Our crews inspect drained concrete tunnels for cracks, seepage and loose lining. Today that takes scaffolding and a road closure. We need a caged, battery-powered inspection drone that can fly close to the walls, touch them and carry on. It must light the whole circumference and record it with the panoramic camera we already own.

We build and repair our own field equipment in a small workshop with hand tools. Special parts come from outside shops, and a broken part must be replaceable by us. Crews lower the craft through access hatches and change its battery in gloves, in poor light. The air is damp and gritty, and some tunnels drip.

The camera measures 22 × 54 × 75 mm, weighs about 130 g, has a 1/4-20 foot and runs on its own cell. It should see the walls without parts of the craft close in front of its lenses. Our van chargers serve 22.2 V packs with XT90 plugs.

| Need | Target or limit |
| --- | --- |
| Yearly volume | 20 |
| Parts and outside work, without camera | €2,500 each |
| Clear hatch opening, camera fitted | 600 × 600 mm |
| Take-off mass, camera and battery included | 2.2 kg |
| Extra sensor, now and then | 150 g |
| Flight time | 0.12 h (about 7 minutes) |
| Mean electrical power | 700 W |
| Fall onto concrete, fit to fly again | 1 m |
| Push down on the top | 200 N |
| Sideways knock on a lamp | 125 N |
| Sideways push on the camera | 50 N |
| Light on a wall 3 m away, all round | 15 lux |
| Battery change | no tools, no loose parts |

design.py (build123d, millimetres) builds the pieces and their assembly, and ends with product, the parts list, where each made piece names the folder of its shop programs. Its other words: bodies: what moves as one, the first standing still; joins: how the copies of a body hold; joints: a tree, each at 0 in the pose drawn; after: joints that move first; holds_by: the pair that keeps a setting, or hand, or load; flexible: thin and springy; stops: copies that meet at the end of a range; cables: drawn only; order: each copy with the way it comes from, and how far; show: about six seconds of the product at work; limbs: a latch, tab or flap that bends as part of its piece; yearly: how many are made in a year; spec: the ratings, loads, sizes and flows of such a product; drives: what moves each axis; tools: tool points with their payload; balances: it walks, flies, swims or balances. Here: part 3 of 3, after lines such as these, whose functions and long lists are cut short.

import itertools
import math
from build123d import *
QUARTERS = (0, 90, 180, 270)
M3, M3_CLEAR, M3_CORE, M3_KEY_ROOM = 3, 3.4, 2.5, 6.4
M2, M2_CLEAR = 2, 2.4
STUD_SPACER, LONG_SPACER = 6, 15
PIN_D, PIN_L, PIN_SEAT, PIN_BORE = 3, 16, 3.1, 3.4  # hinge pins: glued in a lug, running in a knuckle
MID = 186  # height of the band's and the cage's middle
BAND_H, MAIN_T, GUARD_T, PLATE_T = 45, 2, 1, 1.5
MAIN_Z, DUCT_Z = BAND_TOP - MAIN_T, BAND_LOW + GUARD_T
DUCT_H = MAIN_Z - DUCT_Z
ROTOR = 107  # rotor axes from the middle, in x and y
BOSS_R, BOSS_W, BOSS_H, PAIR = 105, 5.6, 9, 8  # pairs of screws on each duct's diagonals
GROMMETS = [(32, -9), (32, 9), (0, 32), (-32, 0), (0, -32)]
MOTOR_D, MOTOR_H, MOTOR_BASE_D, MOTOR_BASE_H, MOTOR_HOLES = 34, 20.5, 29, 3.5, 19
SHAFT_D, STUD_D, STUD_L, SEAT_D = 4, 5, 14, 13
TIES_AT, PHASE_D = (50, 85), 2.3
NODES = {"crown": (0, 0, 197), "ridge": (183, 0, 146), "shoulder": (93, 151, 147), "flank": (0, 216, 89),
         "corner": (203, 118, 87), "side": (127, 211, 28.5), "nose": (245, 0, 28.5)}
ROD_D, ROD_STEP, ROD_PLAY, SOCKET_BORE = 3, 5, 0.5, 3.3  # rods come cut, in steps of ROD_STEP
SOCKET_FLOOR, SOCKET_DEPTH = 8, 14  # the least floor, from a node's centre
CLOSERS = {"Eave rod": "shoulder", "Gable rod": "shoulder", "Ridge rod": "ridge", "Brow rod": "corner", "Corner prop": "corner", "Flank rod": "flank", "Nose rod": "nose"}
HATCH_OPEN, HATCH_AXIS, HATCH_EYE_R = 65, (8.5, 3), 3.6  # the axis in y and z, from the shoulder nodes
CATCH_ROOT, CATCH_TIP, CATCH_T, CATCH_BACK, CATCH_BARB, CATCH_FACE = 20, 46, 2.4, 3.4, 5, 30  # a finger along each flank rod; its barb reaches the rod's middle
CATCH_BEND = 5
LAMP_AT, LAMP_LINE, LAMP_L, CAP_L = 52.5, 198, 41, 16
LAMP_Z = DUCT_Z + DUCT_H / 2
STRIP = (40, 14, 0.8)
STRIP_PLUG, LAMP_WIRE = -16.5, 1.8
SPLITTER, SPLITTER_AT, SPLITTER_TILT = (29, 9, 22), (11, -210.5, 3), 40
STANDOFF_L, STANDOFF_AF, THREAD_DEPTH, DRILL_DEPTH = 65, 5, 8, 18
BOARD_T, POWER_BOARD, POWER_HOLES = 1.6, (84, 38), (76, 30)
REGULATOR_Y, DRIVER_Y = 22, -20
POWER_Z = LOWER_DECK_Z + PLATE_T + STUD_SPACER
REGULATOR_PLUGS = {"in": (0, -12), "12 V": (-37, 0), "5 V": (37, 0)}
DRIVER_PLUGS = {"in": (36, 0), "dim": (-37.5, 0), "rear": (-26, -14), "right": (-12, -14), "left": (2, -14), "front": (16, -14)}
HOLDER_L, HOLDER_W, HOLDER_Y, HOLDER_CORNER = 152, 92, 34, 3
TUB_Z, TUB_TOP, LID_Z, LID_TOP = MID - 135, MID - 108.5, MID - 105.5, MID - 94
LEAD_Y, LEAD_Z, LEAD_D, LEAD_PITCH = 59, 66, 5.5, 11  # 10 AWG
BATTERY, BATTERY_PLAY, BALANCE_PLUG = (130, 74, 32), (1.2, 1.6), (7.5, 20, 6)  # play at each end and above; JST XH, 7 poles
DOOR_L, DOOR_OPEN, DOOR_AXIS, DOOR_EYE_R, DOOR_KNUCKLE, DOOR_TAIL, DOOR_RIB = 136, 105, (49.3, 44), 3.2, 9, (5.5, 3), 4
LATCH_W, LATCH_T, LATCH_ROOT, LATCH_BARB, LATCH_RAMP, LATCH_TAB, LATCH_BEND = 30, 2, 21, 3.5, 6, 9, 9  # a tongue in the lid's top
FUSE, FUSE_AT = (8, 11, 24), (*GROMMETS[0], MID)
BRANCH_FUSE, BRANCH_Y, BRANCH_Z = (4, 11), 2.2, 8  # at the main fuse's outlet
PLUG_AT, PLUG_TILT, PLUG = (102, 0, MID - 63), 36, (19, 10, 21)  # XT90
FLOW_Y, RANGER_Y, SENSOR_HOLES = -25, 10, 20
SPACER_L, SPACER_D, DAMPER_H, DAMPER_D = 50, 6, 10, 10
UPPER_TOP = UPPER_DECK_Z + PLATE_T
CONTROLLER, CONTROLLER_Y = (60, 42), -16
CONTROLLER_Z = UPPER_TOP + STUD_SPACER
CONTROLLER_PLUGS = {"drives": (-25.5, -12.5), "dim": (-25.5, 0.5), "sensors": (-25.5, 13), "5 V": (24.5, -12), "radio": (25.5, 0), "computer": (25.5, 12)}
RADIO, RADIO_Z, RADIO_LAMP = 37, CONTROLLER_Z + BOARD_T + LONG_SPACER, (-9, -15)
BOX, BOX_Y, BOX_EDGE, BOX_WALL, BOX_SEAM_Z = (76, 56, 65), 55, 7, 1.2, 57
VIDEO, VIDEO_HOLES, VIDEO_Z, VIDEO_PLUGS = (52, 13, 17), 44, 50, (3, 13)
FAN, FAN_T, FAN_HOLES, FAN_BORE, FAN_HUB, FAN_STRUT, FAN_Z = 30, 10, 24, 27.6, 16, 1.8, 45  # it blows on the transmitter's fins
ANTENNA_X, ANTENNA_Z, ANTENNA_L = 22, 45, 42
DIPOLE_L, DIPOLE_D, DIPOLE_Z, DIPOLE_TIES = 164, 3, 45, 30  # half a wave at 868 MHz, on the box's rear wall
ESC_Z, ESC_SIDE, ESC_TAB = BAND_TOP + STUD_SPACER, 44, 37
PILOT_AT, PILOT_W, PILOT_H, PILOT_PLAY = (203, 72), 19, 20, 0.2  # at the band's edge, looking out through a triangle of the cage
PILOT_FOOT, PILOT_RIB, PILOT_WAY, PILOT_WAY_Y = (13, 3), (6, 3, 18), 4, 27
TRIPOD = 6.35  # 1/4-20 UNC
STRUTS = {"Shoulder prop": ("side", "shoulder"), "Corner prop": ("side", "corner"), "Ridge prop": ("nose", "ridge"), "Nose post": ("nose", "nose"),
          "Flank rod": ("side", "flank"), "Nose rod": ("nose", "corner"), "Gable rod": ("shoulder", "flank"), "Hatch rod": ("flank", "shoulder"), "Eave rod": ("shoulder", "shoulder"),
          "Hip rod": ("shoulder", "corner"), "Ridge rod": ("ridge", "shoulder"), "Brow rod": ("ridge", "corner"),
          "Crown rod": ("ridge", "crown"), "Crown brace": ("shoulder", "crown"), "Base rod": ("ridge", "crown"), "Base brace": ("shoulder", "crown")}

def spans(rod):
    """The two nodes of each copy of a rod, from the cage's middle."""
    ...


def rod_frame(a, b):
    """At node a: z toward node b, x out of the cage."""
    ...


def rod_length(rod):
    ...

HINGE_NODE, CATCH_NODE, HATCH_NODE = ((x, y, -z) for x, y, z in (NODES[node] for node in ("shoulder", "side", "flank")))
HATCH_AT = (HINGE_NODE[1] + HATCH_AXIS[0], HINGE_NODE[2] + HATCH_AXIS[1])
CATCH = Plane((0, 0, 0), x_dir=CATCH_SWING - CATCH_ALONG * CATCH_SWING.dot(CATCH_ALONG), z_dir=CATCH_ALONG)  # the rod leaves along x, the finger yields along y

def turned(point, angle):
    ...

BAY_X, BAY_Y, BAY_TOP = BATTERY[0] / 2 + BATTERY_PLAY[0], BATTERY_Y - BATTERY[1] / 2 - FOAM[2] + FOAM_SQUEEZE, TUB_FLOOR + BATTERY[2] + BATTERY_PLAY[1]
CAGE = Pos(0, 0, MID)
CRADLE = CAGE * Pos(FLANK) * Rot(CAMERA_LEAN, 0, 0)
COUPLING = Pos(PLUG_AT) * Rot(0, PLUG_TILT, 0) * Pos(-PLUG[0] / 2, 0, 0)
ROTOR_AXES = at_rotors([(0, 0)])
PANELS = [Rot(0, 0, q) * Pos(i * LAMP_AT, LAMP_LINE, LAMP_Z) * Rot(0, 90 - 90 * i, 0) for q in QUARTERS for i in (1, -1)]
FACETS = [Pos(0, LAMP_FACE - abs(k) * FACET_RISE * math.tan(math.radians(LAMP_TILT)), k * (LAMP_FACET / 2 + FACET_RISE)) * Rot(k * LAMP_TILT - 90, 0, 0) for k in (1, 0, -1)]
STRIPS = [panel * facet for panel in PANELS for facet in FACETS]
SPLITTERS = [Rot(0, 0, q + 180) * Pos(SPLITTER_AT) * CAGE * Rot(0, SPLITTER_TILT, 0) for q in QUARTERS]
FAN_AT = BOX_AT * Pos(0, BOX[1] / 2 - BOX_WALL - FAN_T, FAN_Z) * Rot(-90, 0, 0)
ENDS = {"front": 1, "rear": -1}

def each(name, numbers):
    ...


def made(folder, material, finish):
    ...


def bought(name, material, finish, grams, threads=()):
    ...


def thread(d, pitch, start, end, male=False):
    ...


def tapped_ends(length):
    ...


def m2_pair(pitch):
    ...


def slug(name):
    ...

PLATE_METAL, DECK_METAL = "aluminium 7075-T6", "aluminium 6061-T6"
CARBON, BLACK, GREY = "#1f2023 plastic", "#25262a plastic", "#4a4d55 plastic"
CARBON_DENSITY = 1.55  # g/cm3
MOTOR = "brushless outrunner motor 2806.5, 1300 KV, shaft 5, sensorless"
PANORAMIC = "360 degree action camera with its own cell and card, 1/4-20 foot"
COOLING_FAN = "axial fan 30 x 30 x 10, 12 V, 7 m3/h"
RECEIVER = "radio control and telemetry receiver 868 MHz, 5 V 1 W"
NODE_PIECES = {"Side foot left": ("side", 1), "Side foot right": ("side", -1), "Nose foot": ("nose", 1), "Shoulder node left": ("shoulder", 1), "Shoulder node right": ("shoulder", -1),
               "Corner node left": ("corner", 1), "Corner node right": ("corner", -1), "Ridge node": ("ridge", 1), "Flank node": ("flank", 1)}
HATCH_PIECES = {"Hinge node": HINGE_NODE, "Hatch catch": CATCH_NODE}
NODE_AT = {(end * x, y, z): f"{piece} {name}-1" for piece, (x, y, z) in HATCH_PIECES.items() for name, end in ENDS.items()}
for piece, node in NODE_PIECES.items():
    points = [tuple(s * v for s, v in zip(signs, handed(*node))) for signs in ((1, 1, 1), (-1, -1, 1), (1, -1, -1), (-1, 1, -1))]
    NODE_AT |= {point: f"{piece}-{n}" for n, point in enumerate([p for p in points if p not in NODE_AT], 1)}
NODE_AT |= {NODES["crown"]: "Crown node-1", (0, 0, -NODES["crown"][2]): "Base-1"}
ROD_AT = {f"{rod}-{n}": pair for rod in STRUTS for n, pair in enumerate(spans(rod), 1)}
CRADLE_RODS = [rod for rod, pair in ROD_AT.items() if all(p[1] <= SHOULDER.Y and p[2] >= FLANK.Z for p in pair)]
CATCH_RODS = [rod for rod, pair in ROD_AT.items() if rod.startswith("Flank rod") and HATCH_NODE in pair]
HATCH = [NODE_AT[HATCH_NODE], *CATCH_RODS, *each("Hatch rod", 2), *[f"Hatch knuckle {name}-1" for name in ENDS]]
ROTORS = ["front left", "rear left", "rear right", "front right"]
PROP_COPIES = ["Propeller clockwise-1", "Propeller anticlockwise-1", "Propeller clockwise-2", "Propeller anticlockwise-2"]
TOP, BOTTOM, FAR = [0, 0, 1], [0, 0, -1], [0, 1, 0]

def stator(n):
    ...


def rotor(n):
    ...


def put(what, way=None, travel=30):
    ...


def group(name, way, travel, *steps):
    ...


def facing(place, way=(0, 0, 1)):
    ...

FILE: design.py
def bonded_ends(rod):
    """A nose post's lower end is dry, so that the halves part; so are the ends in the base and in the hatch's catches."""
    ends = [NODE_AT[p] for p in ROD_AT[rod] if not (rod.startswith("Nose post") and p[2] < 0)]
    if rod in HATCH:
        return [end.replace("Hinge node", "Hatch knuckle") for end in ends if "catch" not in end]
    return [end for end in ends if end != "Base-1"]


def slide_through(rod):
    """A rod that closes a triangle goes in from behind one of its nodes."""
    kind, (a, b) = rod.rpartition("-")[0], ROD_AT[rod]
    a, b = (a, b) if STRUTS[kind][0] == CLOSERS[kind] else (b, a)
    return put(rod, tuple(rod_frame(b, a).z_dir), rod_length(kind) + 2 * SOCKET_DEPTH)


def cage_steps(side):
    """One half of the cage, on the bench, outward from its pole: a rod and the node that it carries, then the rods that close the triangles."""
    there, steps = {(0, 0, side * NODES["crown"][2])}, []
    left = [rod for rod, (a, b) in ROD_AT.items() if a[2] * side > 0 and b[2] * side > 0 and rod not in HATCH]
    for kind in ("Crown", "Base", "Shoulder prop", "Ridge prop", "Hip rod", "Gable rod"):
        for rod in [rod for rod in left if rod.startswith(kind)]:
            a, b = sorted(ROD_AT[rod], key=lambda p: p not in there)
            if b not in there:
                steps += [put(what, tuple(rod_frame(a, b).z_dir), SOCKET_DEPTH + 2) for what in (rod, NODE_AT[b])]
                there.add(b)
                left.remove(rod)
    return steps + [slide_through(rod) for rod in left]


def hatch_steps():
    ways = {name: tuple(rod_frame(*pair).z_dir) for name, pair in zip(ENDS, spans("Hatch rod"))}
    return [put(NODE_AT[HATCH_NODE]), *[put(what, way, SOCKET_DEPTH + 2) for n, (name, way) in enumerate(ways.items(), 1) for what in (f"Hatch rod-{n}", f"Hatch knuckle {name}-1")]]


def catch_limb(name, end):
    root, axis = Vector(CATCH_NODE) + CAGE.position + CATCH.from_local_coords((0, PIN_BORE / 2 + CATCH_T / 2, CATCH_ROOT)), CATCH.x_dir
    xs = sorted(-end * x for x in (CATCH_ROOT + 0.5, CATCH_TIP))
    return {"name": f"{name} catch", "of": f"Hatch catch {name}-1", "box": [[xs[0], -12, -30], [xs[1], 12, 0]],
            "at": [end * root.X, root.Y, root.Z], "axis": [-axis.X, -end * axis.Y, -end * axis.Z], "range": [0, CATCH_BEND]}


def lamp_steps(n):
    panel = PANELS[n - 1]
    strips = [put(f"Lamp strip-{3 * n - 2 + k}", facing(panel * facet), 10) for k, facet in enumerate(FACETS)]
    return group(f"lamp {n}", BOTTOM, 50, put(f"Heat spreader-{n}"), *strips, put(f"Lamp cap-{n}", facing(panel, (1, 0, 0)), 30))


def duct_steps(n):
    k = (1, 2, 4, 3)[n - 1]
    return group(f"duct {n}", BOTTOM, 50, put(f"Duct-{n}"), put(f"Insert-{k}", TOP, 10), put(f"Insert-{k + 4}", BOTTOM, 10))


def half_steps(name, way, pads, nose_pads, screws, *steps):
    return [put(each("Side pad", pads) + each("Nose pad", nose_pads), way, 10), *group(name, way, 170, *steps), put(each("Foot screw, thread lock", screws), way, 15)]


# A lead is soldered or plugged as soon as both its ends are there; the lead ties and the fuses go on with the main leads
ORDER = [
    put("Main plate-1"),
    put(each("Grommet", 5), TOP, 10), put(each("Stud spacer", 4), TOP, 10), put(each("Board stud, thread lock", 4), BOTTOM, 20),
    {"put": each("Lead tie", 2), "in_place": "tied"}, put("Speed controller-1", TOP, 20), put("Capacitor-1", TOP, 20), put(each("Board nut", 4), TOP, 12),
    put("Main fuse-1", BOTTOM, 20), put(each("Branch fuse", 2), [-1, 0, 0], 8),
    *[put(stator(n) + rotor(n), BOTTOM) for n in range(1, 5)], put(each("Motor screw, thread lock", 16), TOP, 10),
    {"put": each("Cable tie", 8), "in_place": "tied"},
    put(PROP_COPIES, BOTTOM, 20), put(each("Propeller nut", 4), BOTTOM, 12),
    *[step for n in range(1, 5) for step in duct_steps(n)], put(each("Duct screw", 32), TOP, 12),
    *[step for n in range(1, 9) for step in lamp_steps(n)], put(each("Lamp screw", 14), TOP, 12),
    *group("pilot", TOP, 20, put("Pilot bracket-1"), put("Pilot camera-1", TOP), put("Pilot screw, nylon patch-1", [0, -1, 0], 8), put("Pilot screw, nylon patch-2", [0, 1, 0], 8)),
    put(each("Bracket screw", 2), TOP, 15),
    put(each("Band post", 8), BOTTOM, 45), put(each("Pillar screw, thread lock", range(5, 9)), TOP, 12), put(each("Hanger stud, thread lock", 4), BOTTOM, 10),
    put(each("Deck spacer", 4), TOP), put(each("Pillar screw, thread lock", range(17, 21)), BOTTOM, 55), put(each("Damper", 4), TOP, 12),
    *group("guard", BOTTOM, 30, put("Guard plate-1"), put(each("Standoff", 4), BOTTOM), put(each("Pillar screw, thread lock", 4), TOP, 12)),
    put(each("Standoff", range(5, 9)), BOTTOM, 12),
    put(each("Duct screw", range(33, 73)) + each("Lamp screw", range(15, 31)), BOTTOM, 12),
    *[put(f"Lamp splitter-{n}", facing(place, (0, -1, 0)), 12) for n, place in enumerate(SPLITTERS, 1)],
    *group("lower deck", BOTTOM, 40, put("Lower deck-1"), put(each("Stud spacer", range(5, 13)), TOP, 10), put(each("Board stud, thread lock", range(5, 13)), BOTTOM, 18),
           put(["Regulator board-1", "Lamp driver-1"], TOP, 15), put(each("Board nut", range(5, 13)), TOP, 10)),
    put(each("Pillar screw, thread lock", range(9, 17)), BOTTOM, 12),
    *group("holder", BOTTOM, 30, put("Battery lid-1"), put(each("Insert", range(9, 13)), BOTTOM, 10), *group("tub", BOTTOM, 40, put("Battery tub-1"), put(each("Battery pad", (3, 4)), FAR, 10)),
           put(each("Holder screw, thread lock", 4), BOTTOM, 35), put(each("Nose screw", 2), TOP, 12)),
    put(each("Lid screw", 4), BOTTOM, 55), put(each("Lid nut", 4), TOP, 8), put("Battery socket-1", facing(COUPLING, (1, 0, 0)), 10),
    *group("upper deck", TOP, 15, put("Upper deck-1"), put(each("Box nut", 2), BOTTOM, 5), put(each("Stud spacer", range(13, 21)), TOP, 10), put(each("Board stud, thread lock", range(13, 21)), BOTTOM, 18)),
    put(each("Deck screw, thread lock", 4), TOP, 10),
    put(["Flight controller-1", "Computer-1"], TOP, 15), put(each("Long spacer", 4), TOP, 15), put(each("Board nut", range(13, 17)), TOP, 10),
    put(["Radio receiver-1", "Radio lamp-1"], TOP, 15), put(each("Flight stack screw, thread lock", 4), TOP, 10),
    *group("box", TOP, 40, put("Upper box-1"), put("Video transmitter-1", BOTTOM, 65), put(each("Video screw, nylon patch", 2), [0, -1, 0], 8),
           put(each("Antenna", 2), FAR, 12), put(each("Antenna nut", 2), [0, -1, 0], 8), put(["Fan frame-1", "Fan rotor-1"], BOTTOM, 65), put(each("Fan screw", 2), FAR, 12),
           put("Radio antenna-1", [-1, 0, 0], 10), {"put": each("Antenna tie", 2), "in_place": "tied"}),
    put(each("Box screw, thread lock", 2), TOP, 15),
    *half_steps("upper cage", TOP, (1, 2, 5, 6), (1, 2), range(1, 9), put("Crown node-1"), *cage_steps(1), put(each("Nose post", 2), BOTTOM, 20)),
    *half_steps("lower cage", BOTTOM, (3, 4, 7, 8), (3, 4), range(9, 17), put("Base-1"), put(["Flow sensor-1", "Rangefinder-1"], BOTTOM, 45), put(each("Sensor screw, nylon patch", 4), TOP, 8),
                put(each("Base foot", 2), BOTTOM, 10), put(each("Base cushion", 2), TOP, 15), *cage_steps(-1)),
    *group("camera", facing(CRADLE), 20, put("Camera cradle-1"), put("Camera pad-1", facing(CRADLE), 10),
           put(["Panoramic camera-1", "Camera lens-1", "Camera lens-2"], facing(CRADLE), 15), put("Camera screw-1", facing(CRADLE, (0, 0, -1)), 25)),
    {"put": each("Cradle tie", 4), "in_place": "tied"},
    put("Battery-1", FAR, 240),  # straight in from outside the finished cage, as before every flight
    {"put": ["Battery plug-1"], "path": [[round(v, 3) for v in facing(COUPLING, (12, 0, 0))], [-35, 100, -5], [0, 170, 0]]},
    {"group": "door", "steps": [put("Battery door-1"), put(each("Battery pad", 2), [0, -1, 0], 12)]}, {"put": ["@door"], "path": [[0, 0, -LATCH_BARB - 0.5], [0, 40, 0]]},
    put("Hinge pin-1", [1, 0, 0], 18), put("Hinge pin-3", [-1, 0, 0], 18),
    *group("hatch", FAR, 30, *hatch_steps()), put("Hinge pin-2", [1, 0, 0], 18), put("Hinge pin-4", [-1, 0, 0], 18), *[slide_through(rod) for rod in CATCH_RODS],
]

# Supply rails
#   Battery, 22.2 V, 32 A in hover and 84 A for seconds: 10 AWG leads, XT90 of 90 A (pulled to isolate), 90 A fuse, speed controller with its 1000 uF capacitor.
#     Each motor, 7 A from the battery in hover and 20 A at its limit of 28 A in the winding (0.2 N m): one 60 A channel of the speed controller,
#       three 18 AWG phase wires along its inner spoke. No brakes, no encoders.
#     Regulator board, 1 A, and lamp driver, 2.5 A: each by an 18 AWG pair with a 7 A fuse where it leaves the main lead, and a smaller fuse on its board.
#   12 V, 2 A, from the regulator board: computer, and through it the video transmitter, which feeds the pilot camera and the fan.
#   5 V, 2 A, from the regulator board: flight controller, and through it the receiver, the flow sensor and the rangefinder.
#     Its plug at the regulator is a JST XH of three poles, which fits neither the 12 V socket nor a lamp's.
#   Lamps, four channels of 0.82 A at 15 V from the lamp driver: a feeder to each side's splitter, a pair of 28 AWG in green sleeves to each of its six strips.
#   Panoramic camera: from its own cell; no cable reaches it.
#   Signals: flight controller to speed controller (four throttles, current, telemetry), lamp driver (four dimming lines), computer, receiver and sensors.
#   Cells: the speed controller reports the pack's voltage and charge used; a low pack makes the craft land. Nothing cuts the supply in flight, and only the charger uses the balance plug.
#   Stop: arming and motor kill are on the transmitter and reach the flight controller through the receiver and its dipole.
RED, GREEN, SHEATH = "#e8403a rubber", "#2fae7c rubber", "black rubber"


def lead(d, finish, points, leaves=None, arrives=None, place=CAGE):
    """A cable through points that are given from the cage's middle, or in another place."""
    points = [Vector(p) for p in points]
    runs = [(b - a).normalized() for a, b in zip(points, points[1:])]
    ways = [Vector(leaves or runs[0]), *[a + b for a, b in zip(runs, runs[1:])], Vector(arrives or runs[-1])]
    return {"d": d, "finish": finish, "through": [["frame", [round(v, 2) for v in (place * Pos(p)).position], [round(v, 3) for v in facing(place, w.normalized())]] for p, w in zip(points, ways)]}


def on_board(plugs, name, y, z, x=0, up=0):
    return (plugs[name][0] + x, y + plugs[name][1], z + BOARD_T - MID + up)


def plug_run(plugs, name, y, z, x=0, up=9):
    """The last two points of a cable that comes straight down into a board's socket."""
    return [on_board(plugs, name, y, z, x, up), on_board(plugs, name, y, z, x)]


def regulator(name, x=0):
    return plug_run(REGULATOR_PLUGS, name, REGULATOR_Y, POWER_Z, x, 14)


def driver(name, x=0):
    return plug_run(DRIVER_PLUGS, name, DRIVER_Y, POWER_Z, x, 14)


def controller(name, x=0):
    return plug_run(CONTROLLER_PLUGS, name, CONTROLLER_Y, CONTROLLER_Z, x, 5)


def pole(x, k):
    return tuple((CAGE.inverse() * COUPLING * Pos(x, 0, k * LEAD_PITCH / 2)).position)


def phase(q, k):
    """Along the diagonal: out of the motor's base, over the spoke, under two ties, on to a corner pad of the speed controller."""
    axis, low, high, pad = ROTOR * math.sqrt(2), MAIN_Z - MID - 2.2, BAND_H / 2 + PHASE_D / 2, ESC_Z + BOARD_T + PHASE_D / 2 - MID
    t, out = k * PHASE_D, k * PHASE_D * 0.7
    return lead(PHASE_D, SHEATH, [(axis - 8.5 + out, 8.5 + out, low), (axis - 15 + out, 14.5 + out, low), (axis - 28, 16 + t, high + 0.5), (axis - 39, 7 + t, high + 1), (axis - TIES_AT[0], t, high),
                                  (axis - TIES_AT[1], t, high), (61, t, high + 0.2), (axis - BOSS_R, 1.6 * t, high + 4), (35, 2.6 * t, pad + 0.3), (28 - 4 * abs(k), 2.8 * t, pad)], place=CAGE * Rot(0, 0, q + 45))


def strip_lead(q, i, k, wire):
    """From a side's splitter to the socket of one strip; i: which panel, k: which facet, wire: plus or minus."""
    panel, facet = Pos(i * LAMP_AT, LAMP_LINE, LAMP_Z - MID) * Rot(0, 90 - 90 * i, 0), FACETS[1 - i * k]
    end = (panel * facet * Pos(STRIP_PLUG, -i * wire * LAMP_WIRE / 2, STRIP[2] + 1.1)).position
    line = -SPLITTER_AT[1]
    if i > 0:
        start = Vector(-5 + 2.6 * k + wire * 0.7, line + 1 - k, -6 + 3.2 * k + wire * 0.8)
        between = [((start.X + end.X) / 2 + 3, (start.Y + end.Y) / 2 + 1, (start.Z + end.Z) / 2 - 5.5 + wire * 0.7)]  # slack
    else:
        start, between = Vector(-19 + 3 * k * k, line + 2, 3 + 10 * k + wire * LAMP_WIRE / 2), []
    return lead(LAMP_WIRE, GREEN, [start, *between, end], (i, 0, -0.5 * (i > 0)), (i, 0, 0), CAGE * Rot(0, 0, q))


def feeder(name, q, *between):
    outward = [turned(p, q) for p in ((0, 60, -4), (0, ROTOR, 0), (0, 195, 1), (-3, -SPLITTER_AT[1] - SPLITTER[1] / 2, 2))]
    return lead(3, SHEATH, [*driver(name)[::-1], *between, *outward], TOP)


def branch_end(j):
    return FUSE_AT[0] - FUSE[0] / 2 - BRANCH_FUSE[1], FUSE_AT[1] + j * BRANCH_Y, BRANCH_Z


def video_plug(n):
    """The last two points of a lead that is plugged into the video transmitter from outside the box."""
    face = BOX_Y - BOX[1] / 2 + BOX_WALL + 1
    return [(VIDEO_PLUGS[n], face - 13, DECK_OVER + VIDEO_Z - 9), (VIDEO_PLUGS[n], face, DECK_OVER + VIDEO_Z)]


PACK_END = BATTERY[0] / 2
ESC_UNDER, ESC_OVER, DECK_OVER = ESC_Z - MID, ESC_Z + BOARD_T - MID, UPPER_TOP - MID
PLUG_WAY = facing(COUPLING, (-1, 0, 0))
CABLES = [
    lead(LEAD_D, RED, [(PACK_END, LEAD_Y, LEAD_Z - MID), (80, LEAD_Y, -121.5), (108, 52, -130), (132, 38, -122), (142, 24, -105), (136, 9, -85), pole(PLUG[0], 1)], (1, 0, 0), PLUG_WAY),
    lead(LEAD_D, SHEATH, [(PACK_END, LEAD_Y + LEAD_PITCH, LEAD_Z - MID), (80, LEAD_Y + LEAD_PITCH, -121), (105, 62, -128), (129, 46, -121), (138, 29, -107), (129, 10, -91), pole(PLUG[0], -1)], (1, 0, 0), PLUG_WAY),
    lead(LEAD_D, RED, [pole(-14, 1), (72, -2.5, -41), (56, -4.5, -39.5), (39, -8, -30), (*FUSE_AT[:2], -FUSE[2] / 2)], PLUG_WAY, TOP),
    lead(LEAD_D, RED, [(*FUSE_AT[:2], FUSE[2] / 2), (*FUSE_AT[:2], ESC_UNDER)]),
    lead(LEAD_D, SHEATH, [pole(-14, -1), (70, 2.5, -48), (55, 4.5, -42), (39, 8, -29), (FUSE_AT[0], -FUSE_AT[1], -10), (FUSE_AT[0], -FUSE_AT[1], ESC_UNDER)], PLUG_WAY, TOP),
    *[phase(q, k) for q in QUARTERS for k in (1, 0, -1)],
    lead(2, RED, [branch_end(1), (9, -5, 1), (3, 1, -18), (-1, 8, -45), *regulator("in", -2)], (-1, 0, 0), BOTTOM),
    lead(2, SHEATH, [(12, 5, ESC_UNDER), (12, 5, 14), (8, 6, -20), (3, 9, -45), *regulator("in", 2)], BOTTOM, BOTTOM),
    lead(2, RED, [branch_end(-1), (10, -14, 0), (17, -20, -20), (30, -22, -45), *driver("in", -2)], (-1, 0, 0), BOTTOM),
    lead(2, SHEATH, [(12.5, -1, ESC_UNDER), (13, -1, 12), (20, -9, -12), (33, -18, -40), *driver("in", 2)], BOTTOM, BOTTOM),
    feeder("left", 0, (-2, -25, -48), (-5, -2, -34), (3, 24, -20), (3, 42, -9)), feeder("rear", 90, (-22, -24, -40), (-25, -13, -18), (-40, -6, -7)),
    feeder("right", 180, (-9, -28, -42), (-5, -27, -22), (-2, -40, -8)), feeder("front", 270, (15, -28, -47), (14, -12, -29), (22, -1, -13), (40, 0, -5)),
    *[strip_lead(q, i, k, wire) for q in QUARTERS for i in (1, -1) for k in (1, 0, -1) for wire in (1, -1)],
    *[lead(2, colour, [*regulator("5 V", 1.2 * k)[::-1], (28 + 1.2 * k, 14, -50), (6 + 1.2 * k, -12, -38), (1 + 1.2 * k, -27, -10), (1.2 * k, -32, 17), (0.5 + 1.2 * k, -32, 28), (20 + k, -36 + k, 56 - k), (44 + k, -42 + k, 76 - k),
                       (47 + k, -38 + k, 96 + k), (35, -31 + 1.2 * k, 104 + k), on_board(CONTROLLER_PLUGS, "5 V", CONTROLLER_Y, CONTROLLER_Z, 1.2 * k)], TOP, BOTTOM) for colour, k in ((RED, 1), (SHEATH, -1))],
    *[lead(2, colour, [*regulator("12 V", 1.2 * k)[::-1], (-18 + 1.2 * k, 24, -30), (-4 + 1.2 * k, 32, 0), (1.2 * k, 33.2, 17), (1.2 * k, 33.4, 28), (1.2 * k, 41, 65), (1.2 * k, 44, CONTROLLER_Z - MID)], TOP, TOP) for colour, k in ((RED, 1), (SHEATH, -1))],
    lead(3, SHEATH, [(-18.5, 0, ESC_OVER + 3), (-23, -4, 43), (-44, -10, 50), (-63, -21, 66), (-61, -28, 88), (-42, -28.5, 103), on_board(CONTROLLER_PLUGS, "drives", CONTROLLER_Y, CONTROLLER_Z)], TOP, (0.6, 0, -1)),
    lead(3, SHEATH, [*driver("dim")[::-1], (-31, -6, -35), (-32, -2, -12), (-32, -1.7, 17), (-32.5, -2, 27), (-47, -3, 46), (-65, -11, 64), (-61, -15, 88), (-41, -15.5, 103), on_board(CONTROLLER_PLUGS, "dim", CONTROLLER_Y, CONTROLLER_Z)], TOP, (0.6, 0, -1)),
    lead(3, SHEATH, [(-2, RANGER_Y + 9, -157), (-2, 27, -157), (-14, 40, -153), (-45, 44, -147), (-72, 42, -141), (-84, 40, -122), (-79, 36, -93), (-52, 26, -62), (-35, 8, -35), (-32, 2, -12), (-32, 1.7, 17), (-32, 1.9, 27),
                     (-22, 7, 55), (-8, 13, DECK_OVER - 4), (-10, 13, 96), (-22, 6, 105), on_board(CONTROLLER_PLUGS, "sensors", CONTROLLER_Y, CONTROLLER_Z, up=4)], FAR, (0, -0.6, -1)),
    lead(2, SHEATH, [(0, FLOW_Y + 11, -155), (0, RANGER_Y - 9, -155)]),
    lead(2.4, SHEATH, [*controller("radio")[::-1], (29, CONTROLLER_Y, 109), (28, CONTROLLER_Y, 120), (20, CONTROLLER_Y, 123), (15, CONTROLLER_Y, RADIO_Z + BOARD_T + 4 - MID)], TOP, BOTTOM),
    lead(2.4, SHEATH, [on_board(CONTROLLER_PLUGS, "computer", CONTROLLER_Y, CONTROLLER_Z), (25, 3, 101), (23, 15, 99), (22, 28, 96), (22, 40, 100), (22, 49, CONTROLLER_Z + BOARD_T + 4 - MID)], (0, 0.3, 1), (0, 1, -0.8)),
    lead(2.4, SHEATH, [(22, 61, CONTROLLER_Z + BOARD_T + 4 - MID), (19.5, 54, 104), (17, 41, 100), (14.5, 27, 96), (13, 15, 105), *video_plug(1)], TOP, FAR),
    lead(2, SHEATH, [(PILOT_AT[0] - 4, PILOT_AT[1], BAND_H / 2 + PILOT_H - PILOT_W / 2), (197.5, 64, 29), (199, 52, 32), (PILOT_AT[0], PILOT_WAY_Y + 3, 32), (PILOT_AT[0], PILOT_WAY_Y, 22), (198, PILOT_WAY_Y - 6, 13),
                     (170, 8, 10), (114, 0, 10), (70, 0, 9), (33, 1.3, 10), (19, 9, 9), (4, 22, 8), (0, 30.2, 17), (0, 30.2, 28), (3, 22, 60), (6, 15.5, DECK_OVER), *video_plug(0)], (0, -0.5, -1), FAR),
    *[lead(1.4, SHEATH, [(i * 20, BOX_Y - BOX[1] / 2 + BOX_WALL + VIDEO[1], DECK_OVER + VIDEO_Z), (i * 21, 58, 131), (i * ANTENNA_X, BOX_Y + BOX[1] / 2 - 7, DECK_OVER + ANTENNA_Z)], FAR, FAR) for i in (1, -1)],
    *[lead(1, colour, [(x, BOX_Y + BOX[1] / 2 - BOX_WALL - FAN_T, DECK_OVER + FAN_Z - FAN / 2 + 0.5), (x - 6, 56, 114), (x - 12, 42, 116), (x - 14, 36, DECK_OVER + VIDEO_Z - VIDEO[2] / 2)], (0, -1, 0), TOP) for colour, x in ((RED, 0.6), (SHEATH, -0.6))],
    lead(1.4, SHEATH, [(-13, CONTROLLER_Y + 6, RADIO_Z + BOARD_T - MID), (-19, -4, 117), (-35, 15, 118), (-42, 36, 115), (-41, 50, 117), (-BOX[0] / 2 - 2.5, BOX_Y, DECK_OVER + DIPOLE_Z - 4.5)], TOP, TOP),
]

product = {
    "name": "Caged tunnel inspection drone (quadcopter)",
    "yearly": 20,
    "balances": True,  # it flies
    "pieces": {
        **{name: made(slug(name), PLATE_METAL, "black anodised") for name in ("Main plate", "Guard plate", "Lower deck")},
        "Upper deck": made("upper_deck", DECK_METAL, "black anodised"),
        **{name: bought(f"pultruded carbon fibre rod {ROD_D} x {rod_length(name)}", "carbon fibre", CARBON, round(math.pi * ROD_D ** 2 / 4 * rod_length(name) * CARBON_DENSITY / 1000, 2)) for name in STRUTS},
        **{name: made(slug(name), "PA12", BLACK) for name in (*NODE_PIECES, "Crown node", "Camera cradle", "Upper box", "Pilot bracket")},
        **{f"{piece} {name}": made(slug(f"{piece} {name}"), "PA12", BLACK) for piece in (*HATCH_PIECES, "Hatch knuckle") for name in ENDS},
        **{name: made(slug(name), "PA12", GREY) for name in ("Duct", "Battery lid", "Battery tub", "Battery door", "Base")},
        **{name: made(slug(name), "rubber EPDM", "black rubber") for name in ("Side pad", "Nose pad", "Camera pad")},
        **{name: made(slug(name), "FR4", "black plastic") for name in ("Regulator board", "Lamp driver", "Flight controller")},
        "Lamp strip": made("lamp_strip", "FR4", "white plastic"),
        "Lamp cap": made("lamp_cap", "PA12", "white plastic"),
        "Heat spreader": made("heat_spreader", "aluminium 5052-H32", "aluminium"),
        "Battery pad": made("battery_pad", "foam", "black foam"),  # soft polyurethane, 30 kPa at a quarter
        "Base foot": made("base_foot", "foam", "dark grey foam"),  # expanded polypropylene, 60 g/l, 0.5 MPa at a half
        "Base cushion": made("base_cushion", "foam", "dark grey foam"),  # expanded polypropylene, 120 g/l, 0.9 MPa at a quarter
        "Standoff": made("standoff", "aluminium 6061-T6", "black anodised") | tapped_ends(STANDOFF_L),
        "Deck spacer": made("deck_spacer", "aluminium 6061-T6", "black anodised") | tapped_ends(SPACER_L),
        "Band post": made("band_post", "aluminium 6061-T6", "black anodised") | tapped_ends(DUCT_H),
        "Motor base": bought(MOTOR, "aluminium 7075", "black anodised", 5.5, [thread(M3, 0.5, (*p, 0), (*p, MOTOR_BASE_H)) for p in (turned((MOTOR_HOLES / 2, 0), q) for q in QUARTERS)]),
        "Motor stator core": bought(MOTOR, "silicon steel", "dark green paint", 11.5),
        "Motor windings": bought(MOTOR, "copper", "copper", 7.5),
        "Motor bell": bought(MOTOR, "aluminium and steel", "grey anodised", 13, [thread(STUD_D, 0.8, (0, 0, MOTOR_H), (0, 0, MOTOR_H + STUD_L), True)]),
        "Motor magnets": bought(MOTOR, "neodymium", "nickel", 7.5),
        "Motor bearing outer ring": bought(MOTOR, "bearing steel", "steel", 0.5),
        "Motor bearing inner ring": bought(MOTOR, "bearing steel", "steel", 0.45),
        "Motor clip": bought(MOTOR, "spring steel", "blackened steel", 0.1),
        "Propeller clockwise": bought("three-blade propeller 7.5 x 3.7 inch, clockwise, bore 5", "PC", "dark grey plastic", 7),
        "Propeller anticlockwise": bought("three-blade propeller 7.5 x 3.7 inch, anticlockwise, bore 5", "PC", "dark grey plastic", 7),
        "Speed controller": bought("four-channel brushless speed controller 6S 60 A with current sensor, current limit and telemetry, 30.5 mm holes", "FR4", "black plastic", 20),
        "Capacitor": bought("low-ESR electrolytic capacitor 1000 uF 35 V", "aluminium", "dark blue plastic", 4),
        "Battery": bought("lithium polymer battery 6S 22.2 V 4.5 Ah 45C with balance lead", "lithium cells in foil", "dark blue plastic", 630),
        "Main fuse": bought("fuse 90 A 75 V, soldered into the lead and sleeved", "copper in a sleeve", "#e8403a plastic", 4),
        "Branch fuse": bought("wire-ended fuse 7 A 125 V, sleeved", "ceramic in a sleeve", "#e8403a plastic", 0.3),
        "Battery plug": bought("XT90 battery plug, 90 A", "PA6", "#f2c230 plastic", 7),
        "Battery socket": bought("XT90 battery socket with sleeve, 90 A", "PA6", "grey plastic", 7),
        "Lamp splitter": bought("two-pole splitter terminal, one lead in and six out, in heat-shrink sleeve, 3 A", "tinned copper in PE", "#e9e6f2 plastic", 3),
        "Flow sensor": bought("optical flow sensor 5 V 0.3 W", "ABS", "black plastic", 5, m2_pair(SENSOR_HOLES)),
        "Rangefinder": bought("laser rangefinder 8 m, 5 V 0.4 W", "ABS", "black plastic", 6, m2_pair(SENSOR_HOLES)),
        "Pilot camera": bought("19 mm pilot camera 5 V 1 W", "ABS", "black plastic", 8, [thread(M2, 0.4, (0, j * PILOT_W / 2, 0), (0, j * (PILOT_W / 2 - 4.5), 0)) for j in (1, -1)]),
        "Radio receiver": bought(RECEIVER, "FR4", "black plastic", 8),
        "Radio lamp": bought(RECEIVER, "epoxy", "red plastic", 0.1),
        "Computer": bought("single-board computer with heat sink, 12 V 7 W", "FR4 and aluminium", "black anodised", 38),
        "Video transmitter": bought("video transmitter 5.8 GHz, 12 V 4 W", "aluminium", "black anodised", 20,
                                    [thread(M2, 0.4, (i * VIDEO_HOLES / 2, 0, 0), (i * VIDEO_HOLES / 2, 5, 0)) for i in (1, -1)]),
        "Antenna": bought("stub antenna 5.8 GHz with bulkhead thread", "ABS", "black plastic", 4, [thread(6, 0.75, (0, 0, 0), (0, 0, -7), True)]),  # M6 x 0.75 stands for SMA's 1/4-36 UNS
        "Antenna nut": bought("antenna bulkhead nut M6 x 0.75, 8 across flats", "brass", "gold", 0.4, [thread(6, 0.75, (0, 0, 0), (0, 0, 2))]),
        "Radio antenna": bought("T dipole antenna 868 MHz with coaxial lead", "wire in TPE", "black plastic", 3),
        "Fan frame": bought(COOLING_FAN, "pbt, glass-filled", "black plastic", 5.2),
        "Fan rotor": bought(COOLING_FAN, "pbt, glass-filled, on a steel ring magnet", "dark grey plastic", 3.6),
        "Damper": bought("rubber buffer mount 10 x 10 M3, stud and tapped hole", "silicone on steel", "#2a3bc8 plastic", 1.6,
                         [thread(M3, 0.5, (0, 0, 0), (0, 0, -6), True), thread(M3, 0.5, (0, 0, DAMPER_H), (0, 0, DAMPER_H - 5))]),
        "Panoramic camera": bought(PANORAMIC, "PC", "#3c3f46 plastic", 130, [thread(TRIPOD, 1.27, (0, 0, 0), (0, 0, 6))]),
        "Camera lens": bought(PANORAMIC, "glass", "black glass", 2),
        "Camera screw": bought("button head screw 1/4-20 UNC x 3/8", "stainless steel 304", "steel", 4, [thread(TRIPOD, 1.27, (0, 0, 0), (0, 0, -9.5), True)]),
        **{name: bought("cable tie 2.5 x 100, nylon, 80 N", "pa66", "black plastic", 0.15) | {"flexible": True} for name in ("Cable tie", "Lead tie", "Cradle tie", "Antenna tie")},
        "Grommet": bought("rubber grommet for a 12 mm hole, 12 x 8, 2 mm panel", "rubber", "black rubber", 0.95) | {"flexible": True},
        "Stud spacer": bought("aluminium round spacer M3 x 6, threaded, outside 6", "aluminium", "plain aluminium", 0.36, [thread(M3, 0.5, (0, 0, 0), (0, 0, STUD_SPACER))]),
        "Long spacer": bought("aluminium round spacer M3 x 15, threaded, outside 6", "aluminium", "plain aluminium", 0.9, [thread(M3, 0.5, (0, 0, 0), (0, 0, LONG_SPACER))]),
        "Hinge pin": {"bought": "ISO2338 3x16"},
        "Hanger stud, thread lock": {"bought": "ROD M3x14"},
        "Insert": {"bought": "INSERT M3x6"},
        "Propeller nut": {"bought": "ISO7040 M5"},
        **{name: {"bought": "TAPPING 2.2x9.5"} for name in ("Duct screw", "Lamp screw", "Nose screw")},
        "Bracket screw": {"bought": "TAPPING 2.2x13"},
        "Fan screw": {"bought": "TAPPING 3.5x9.5"},
        **{name: {"bought": "ISO4762 M2x5"} for name in ("Pilot screw, nylon patch", "Sensor screw, nylon patch", "Video screw, nylon patch")},
        **{name: {"bought": "ISO7380 M3x5"} for name in ("Motor screw, thread lock", "Deck screw, thread lock")},
        **{name: {"bought": "ISO7380 M3x8"} for name in ("Pillar screw, thread lock", "Holder screw, thread lock", "Box screw, thread lock", "Flight stack screw, thread lock")},
        "Foot screw, thread lock": {"bought": "ISO7380 M3x12"},
        "Lid screw": {"bought": "ISO7380 M3x14"},
        "Board stud, thread lock": {"bought": "ISO7380 M3x16"},  # a screw, locked in its threaded spacer, serves as the stud
        **{name: {"bought": "ISO10511 M3"} for name in ("Board nut", "Lid nut")},
        "Box nut": {"bought": "CLINCH M3"},
    },
    "bodies": {"frame": ["Main plate-1"], **{name: [*rotor(n), PROP_COPIES[n - 1], f"Propeller nut-{n}"] for n, name in enumerate(ROTORS, 1)},
               "hatch": HATCH, "door": ["Battery door-1", *each("Battery pad", 2)], "fan": ["Fan rotor-1"]},
    "joins": [
        *[[rod, end, "glue"] for rod in ROD_AT for end in bonded_ends(rod)],  # toughened epoxy in primed sockets, which take a rod's bending by their walls
        *[[f"Hinge pin-{n}", lug, "glue"] for n, lug in enumerate(("Battery tub-1", "Hinge node front-1", "Battery tub-1", "Hinge node rear-1"), 1)],
        *[[strap, held, "tie"] for strap, rod in zip(each("Cradle tie", 4), (*CRADLE_RODS, CRADLE_RODS[-1])) for held in (rod, "Camera cradle-1")],
        *[[strap, held, "tie"] for strap in each("Antenna tie", 2) for held in ("Radio antenna-1", "Upper box-1")],
        *[[f"Lamp strip-{n + 1}", f"Heat spreader-{n // 3 + 1}", "glue"] for n in range(len(STRIPS))],  # heat-conducting adhesive
        *[[f"Insert-{k + more}", f"Duct-{n}", "press"] for n, k in enumerate((1, 2, 4, 3), 1) for more in (0, 4)],  # all inserts are knurled and set with heat
        *[[insert, "Battery lid-1", "press"] for insert in each("Insert", range(9, 13))],
        *[[clinch, "Upper deck-1", "press"] for clinch in each("Box nut", 2)],
        *[[grommet, "Main plate-1", "snap"] for grommet in each("Grommet", len(GROMMETS))],
        *[[f"Cable tie-{n}", "Main plate-1", "tie"] for n in range(1, 9)],
        *[[lens, "Panoramic camera-1", "glue"] for lens in each("Camera lens", 2)],  # the camera is sold with its lenses in
        *[[f"Battery pad-{n}", "Battery door-1" if n < 3 else "Battery tub-1", "glue"] for n in range(1, 5)],
        *[[pad, "Base-1", "glue"] for pad in each("Base foot", 2) + each("Base cushion", 2)],
        ["Capacitor-1", "Speed controller-1", "solder"],
        *[[fuse, "Main fuse-1", "solder"] for fuse in each("Branch fuse", 2)],
        ["Battery plug-1", "Battery socket-1", "press"],  # sprung contacts that a hand pulls apart; the pair hangs on its leads, as do fuse, lead ties and splitters
    ],

    "joints": [*[{"name": f"{name} rotor", "type": "hinge", "on": "frame", "moves": name, "at": [*axis, MAIN_Z], "axis": [0, 0, 1]} for name, axis in zip(ROTORS, ROTOR_AXES)],
               {"name": "hatch", "type": "hinge", "on": "frame", "moves": "hatch", "at": [0, HATCH_AT[0], MID + HATCH_AT[1]], "axis": [-1, 0, 0], "range": [0, HATCH_OPEN],
                "after": {f"{name} catch": CATCH_BEND for name in ENDS}, "holds_by": [CATCH_RODS[0], "front catch"]},
               {"name": "door", "type": "hinge", "on": "frame", "moves": "door", "at": [0, HOLDER_Y + DOOR_AXIS[0], DOOR_AXIS[1]], "axis": [-1, 0, 0], "range": [0, DOOR_OPEN],
                "after": {"door latch": LATCH_BEND}, "holds_by": ["Battery door-1", "door latch"]},
               {"name": "fan", "type": "hinge", "on": "frame", "moves": "fan", "at": list(FAN_AT.position), "axis": FAR}],
    "limbs": [*[catch_limb(name, end) for name, end in ENDS.items()],
              {"name": "door latch", "of": "Battery lid-1", "box": [[-LATCH_W / 2 - 0.5, LATCH_ROOT + 0.1, BAY_TOP], [LATCH_W / 2 + 0.5, HOLDER_W, LID_TOP + 2]],
               "at": [0, HOLDER_Y + LATCH_ROOT, LID_TOP - LATCH_T / 2], "axis": [1, 0, 0], "range": [0, LATCH_BEND]}],
    "stops": [{"joint": "hatch", "at": HATCH_OPEN, "between": ["Hatch knuckle front-1", "Hinge node front-1"]}, {"joint": "hatch", "at": 0, "between": [CATCH_RODS[0], "Hatch catch front-1"]},
              {"joint": "door", "at": DOOR_OPEN, "between": ["Battery door-1", "Battery tub-1"]}],
    # 22,000 rpm is the speed controller's limit; at its peak torque a propeller turns about 17,000 rpm and lifts 18 N.
    "drives": [{"joint": f"{name} rotor", "by": [f"Motor base-{n}", f"Motor bell-{n}"], "rated": 0.1, "peak": 0.2, "speed": 22000 * 6, "brake": False} for n, name in enumerate(ROTORS, 1)],
    "tools": [{"on": "Upper box-1", "at": [0, BOX_Y, UPPER_TOP + BOX[2]], "payload_kg": 0.15}],  # spare lift for a sensor, taped on the box
    "cables": CABLES,
    "order": ORDER,
    "show": [{"light": True, "seconds": 0.3},
             {"move": {f"{name} rotor": (-1) ** n * 720 for n, name in enumerate(ROTORS, 1)} | {"fan": 720}, "seconds": 1.5},
             {"move": {f"{name} rotor": (-1) ** n * 3600 for n, name in enumerate(ROTORS, 1)} | {"fan": 3600}, "seconds": 2.8, "steady": True},
             {"move": {"front catch": CATCH_BEND, "rear catch": CATCH_BEND, "door latch": LATCH_BEND}, "seconds": 0.2},
             {"move": {"hatch": HATCH_OPEN, "door": DOOR_OPEN}, "seconds": 1.2}],
    "spec": {"size": [500, None, 390], "grams": 2200,
             "volts": 22.2, "watts": 700, "run_hours": 0.12, "drop_mm": 1000,
             "loads": [{"on": "Motor base-1", "newtons": 18, "way": TOP},  # full thrust
                       {"on": "Crown node-1", "newtons": 200, "way": BOTTOM}, {"on": "Lamp cap-1", "newtons": 125, "way": [0, -1, 0]},  # a hand's full force, or a knock
                       {"on": "Panoramic camera-1", "newtons": 50, "way": [1, 0, 0]}]},
}
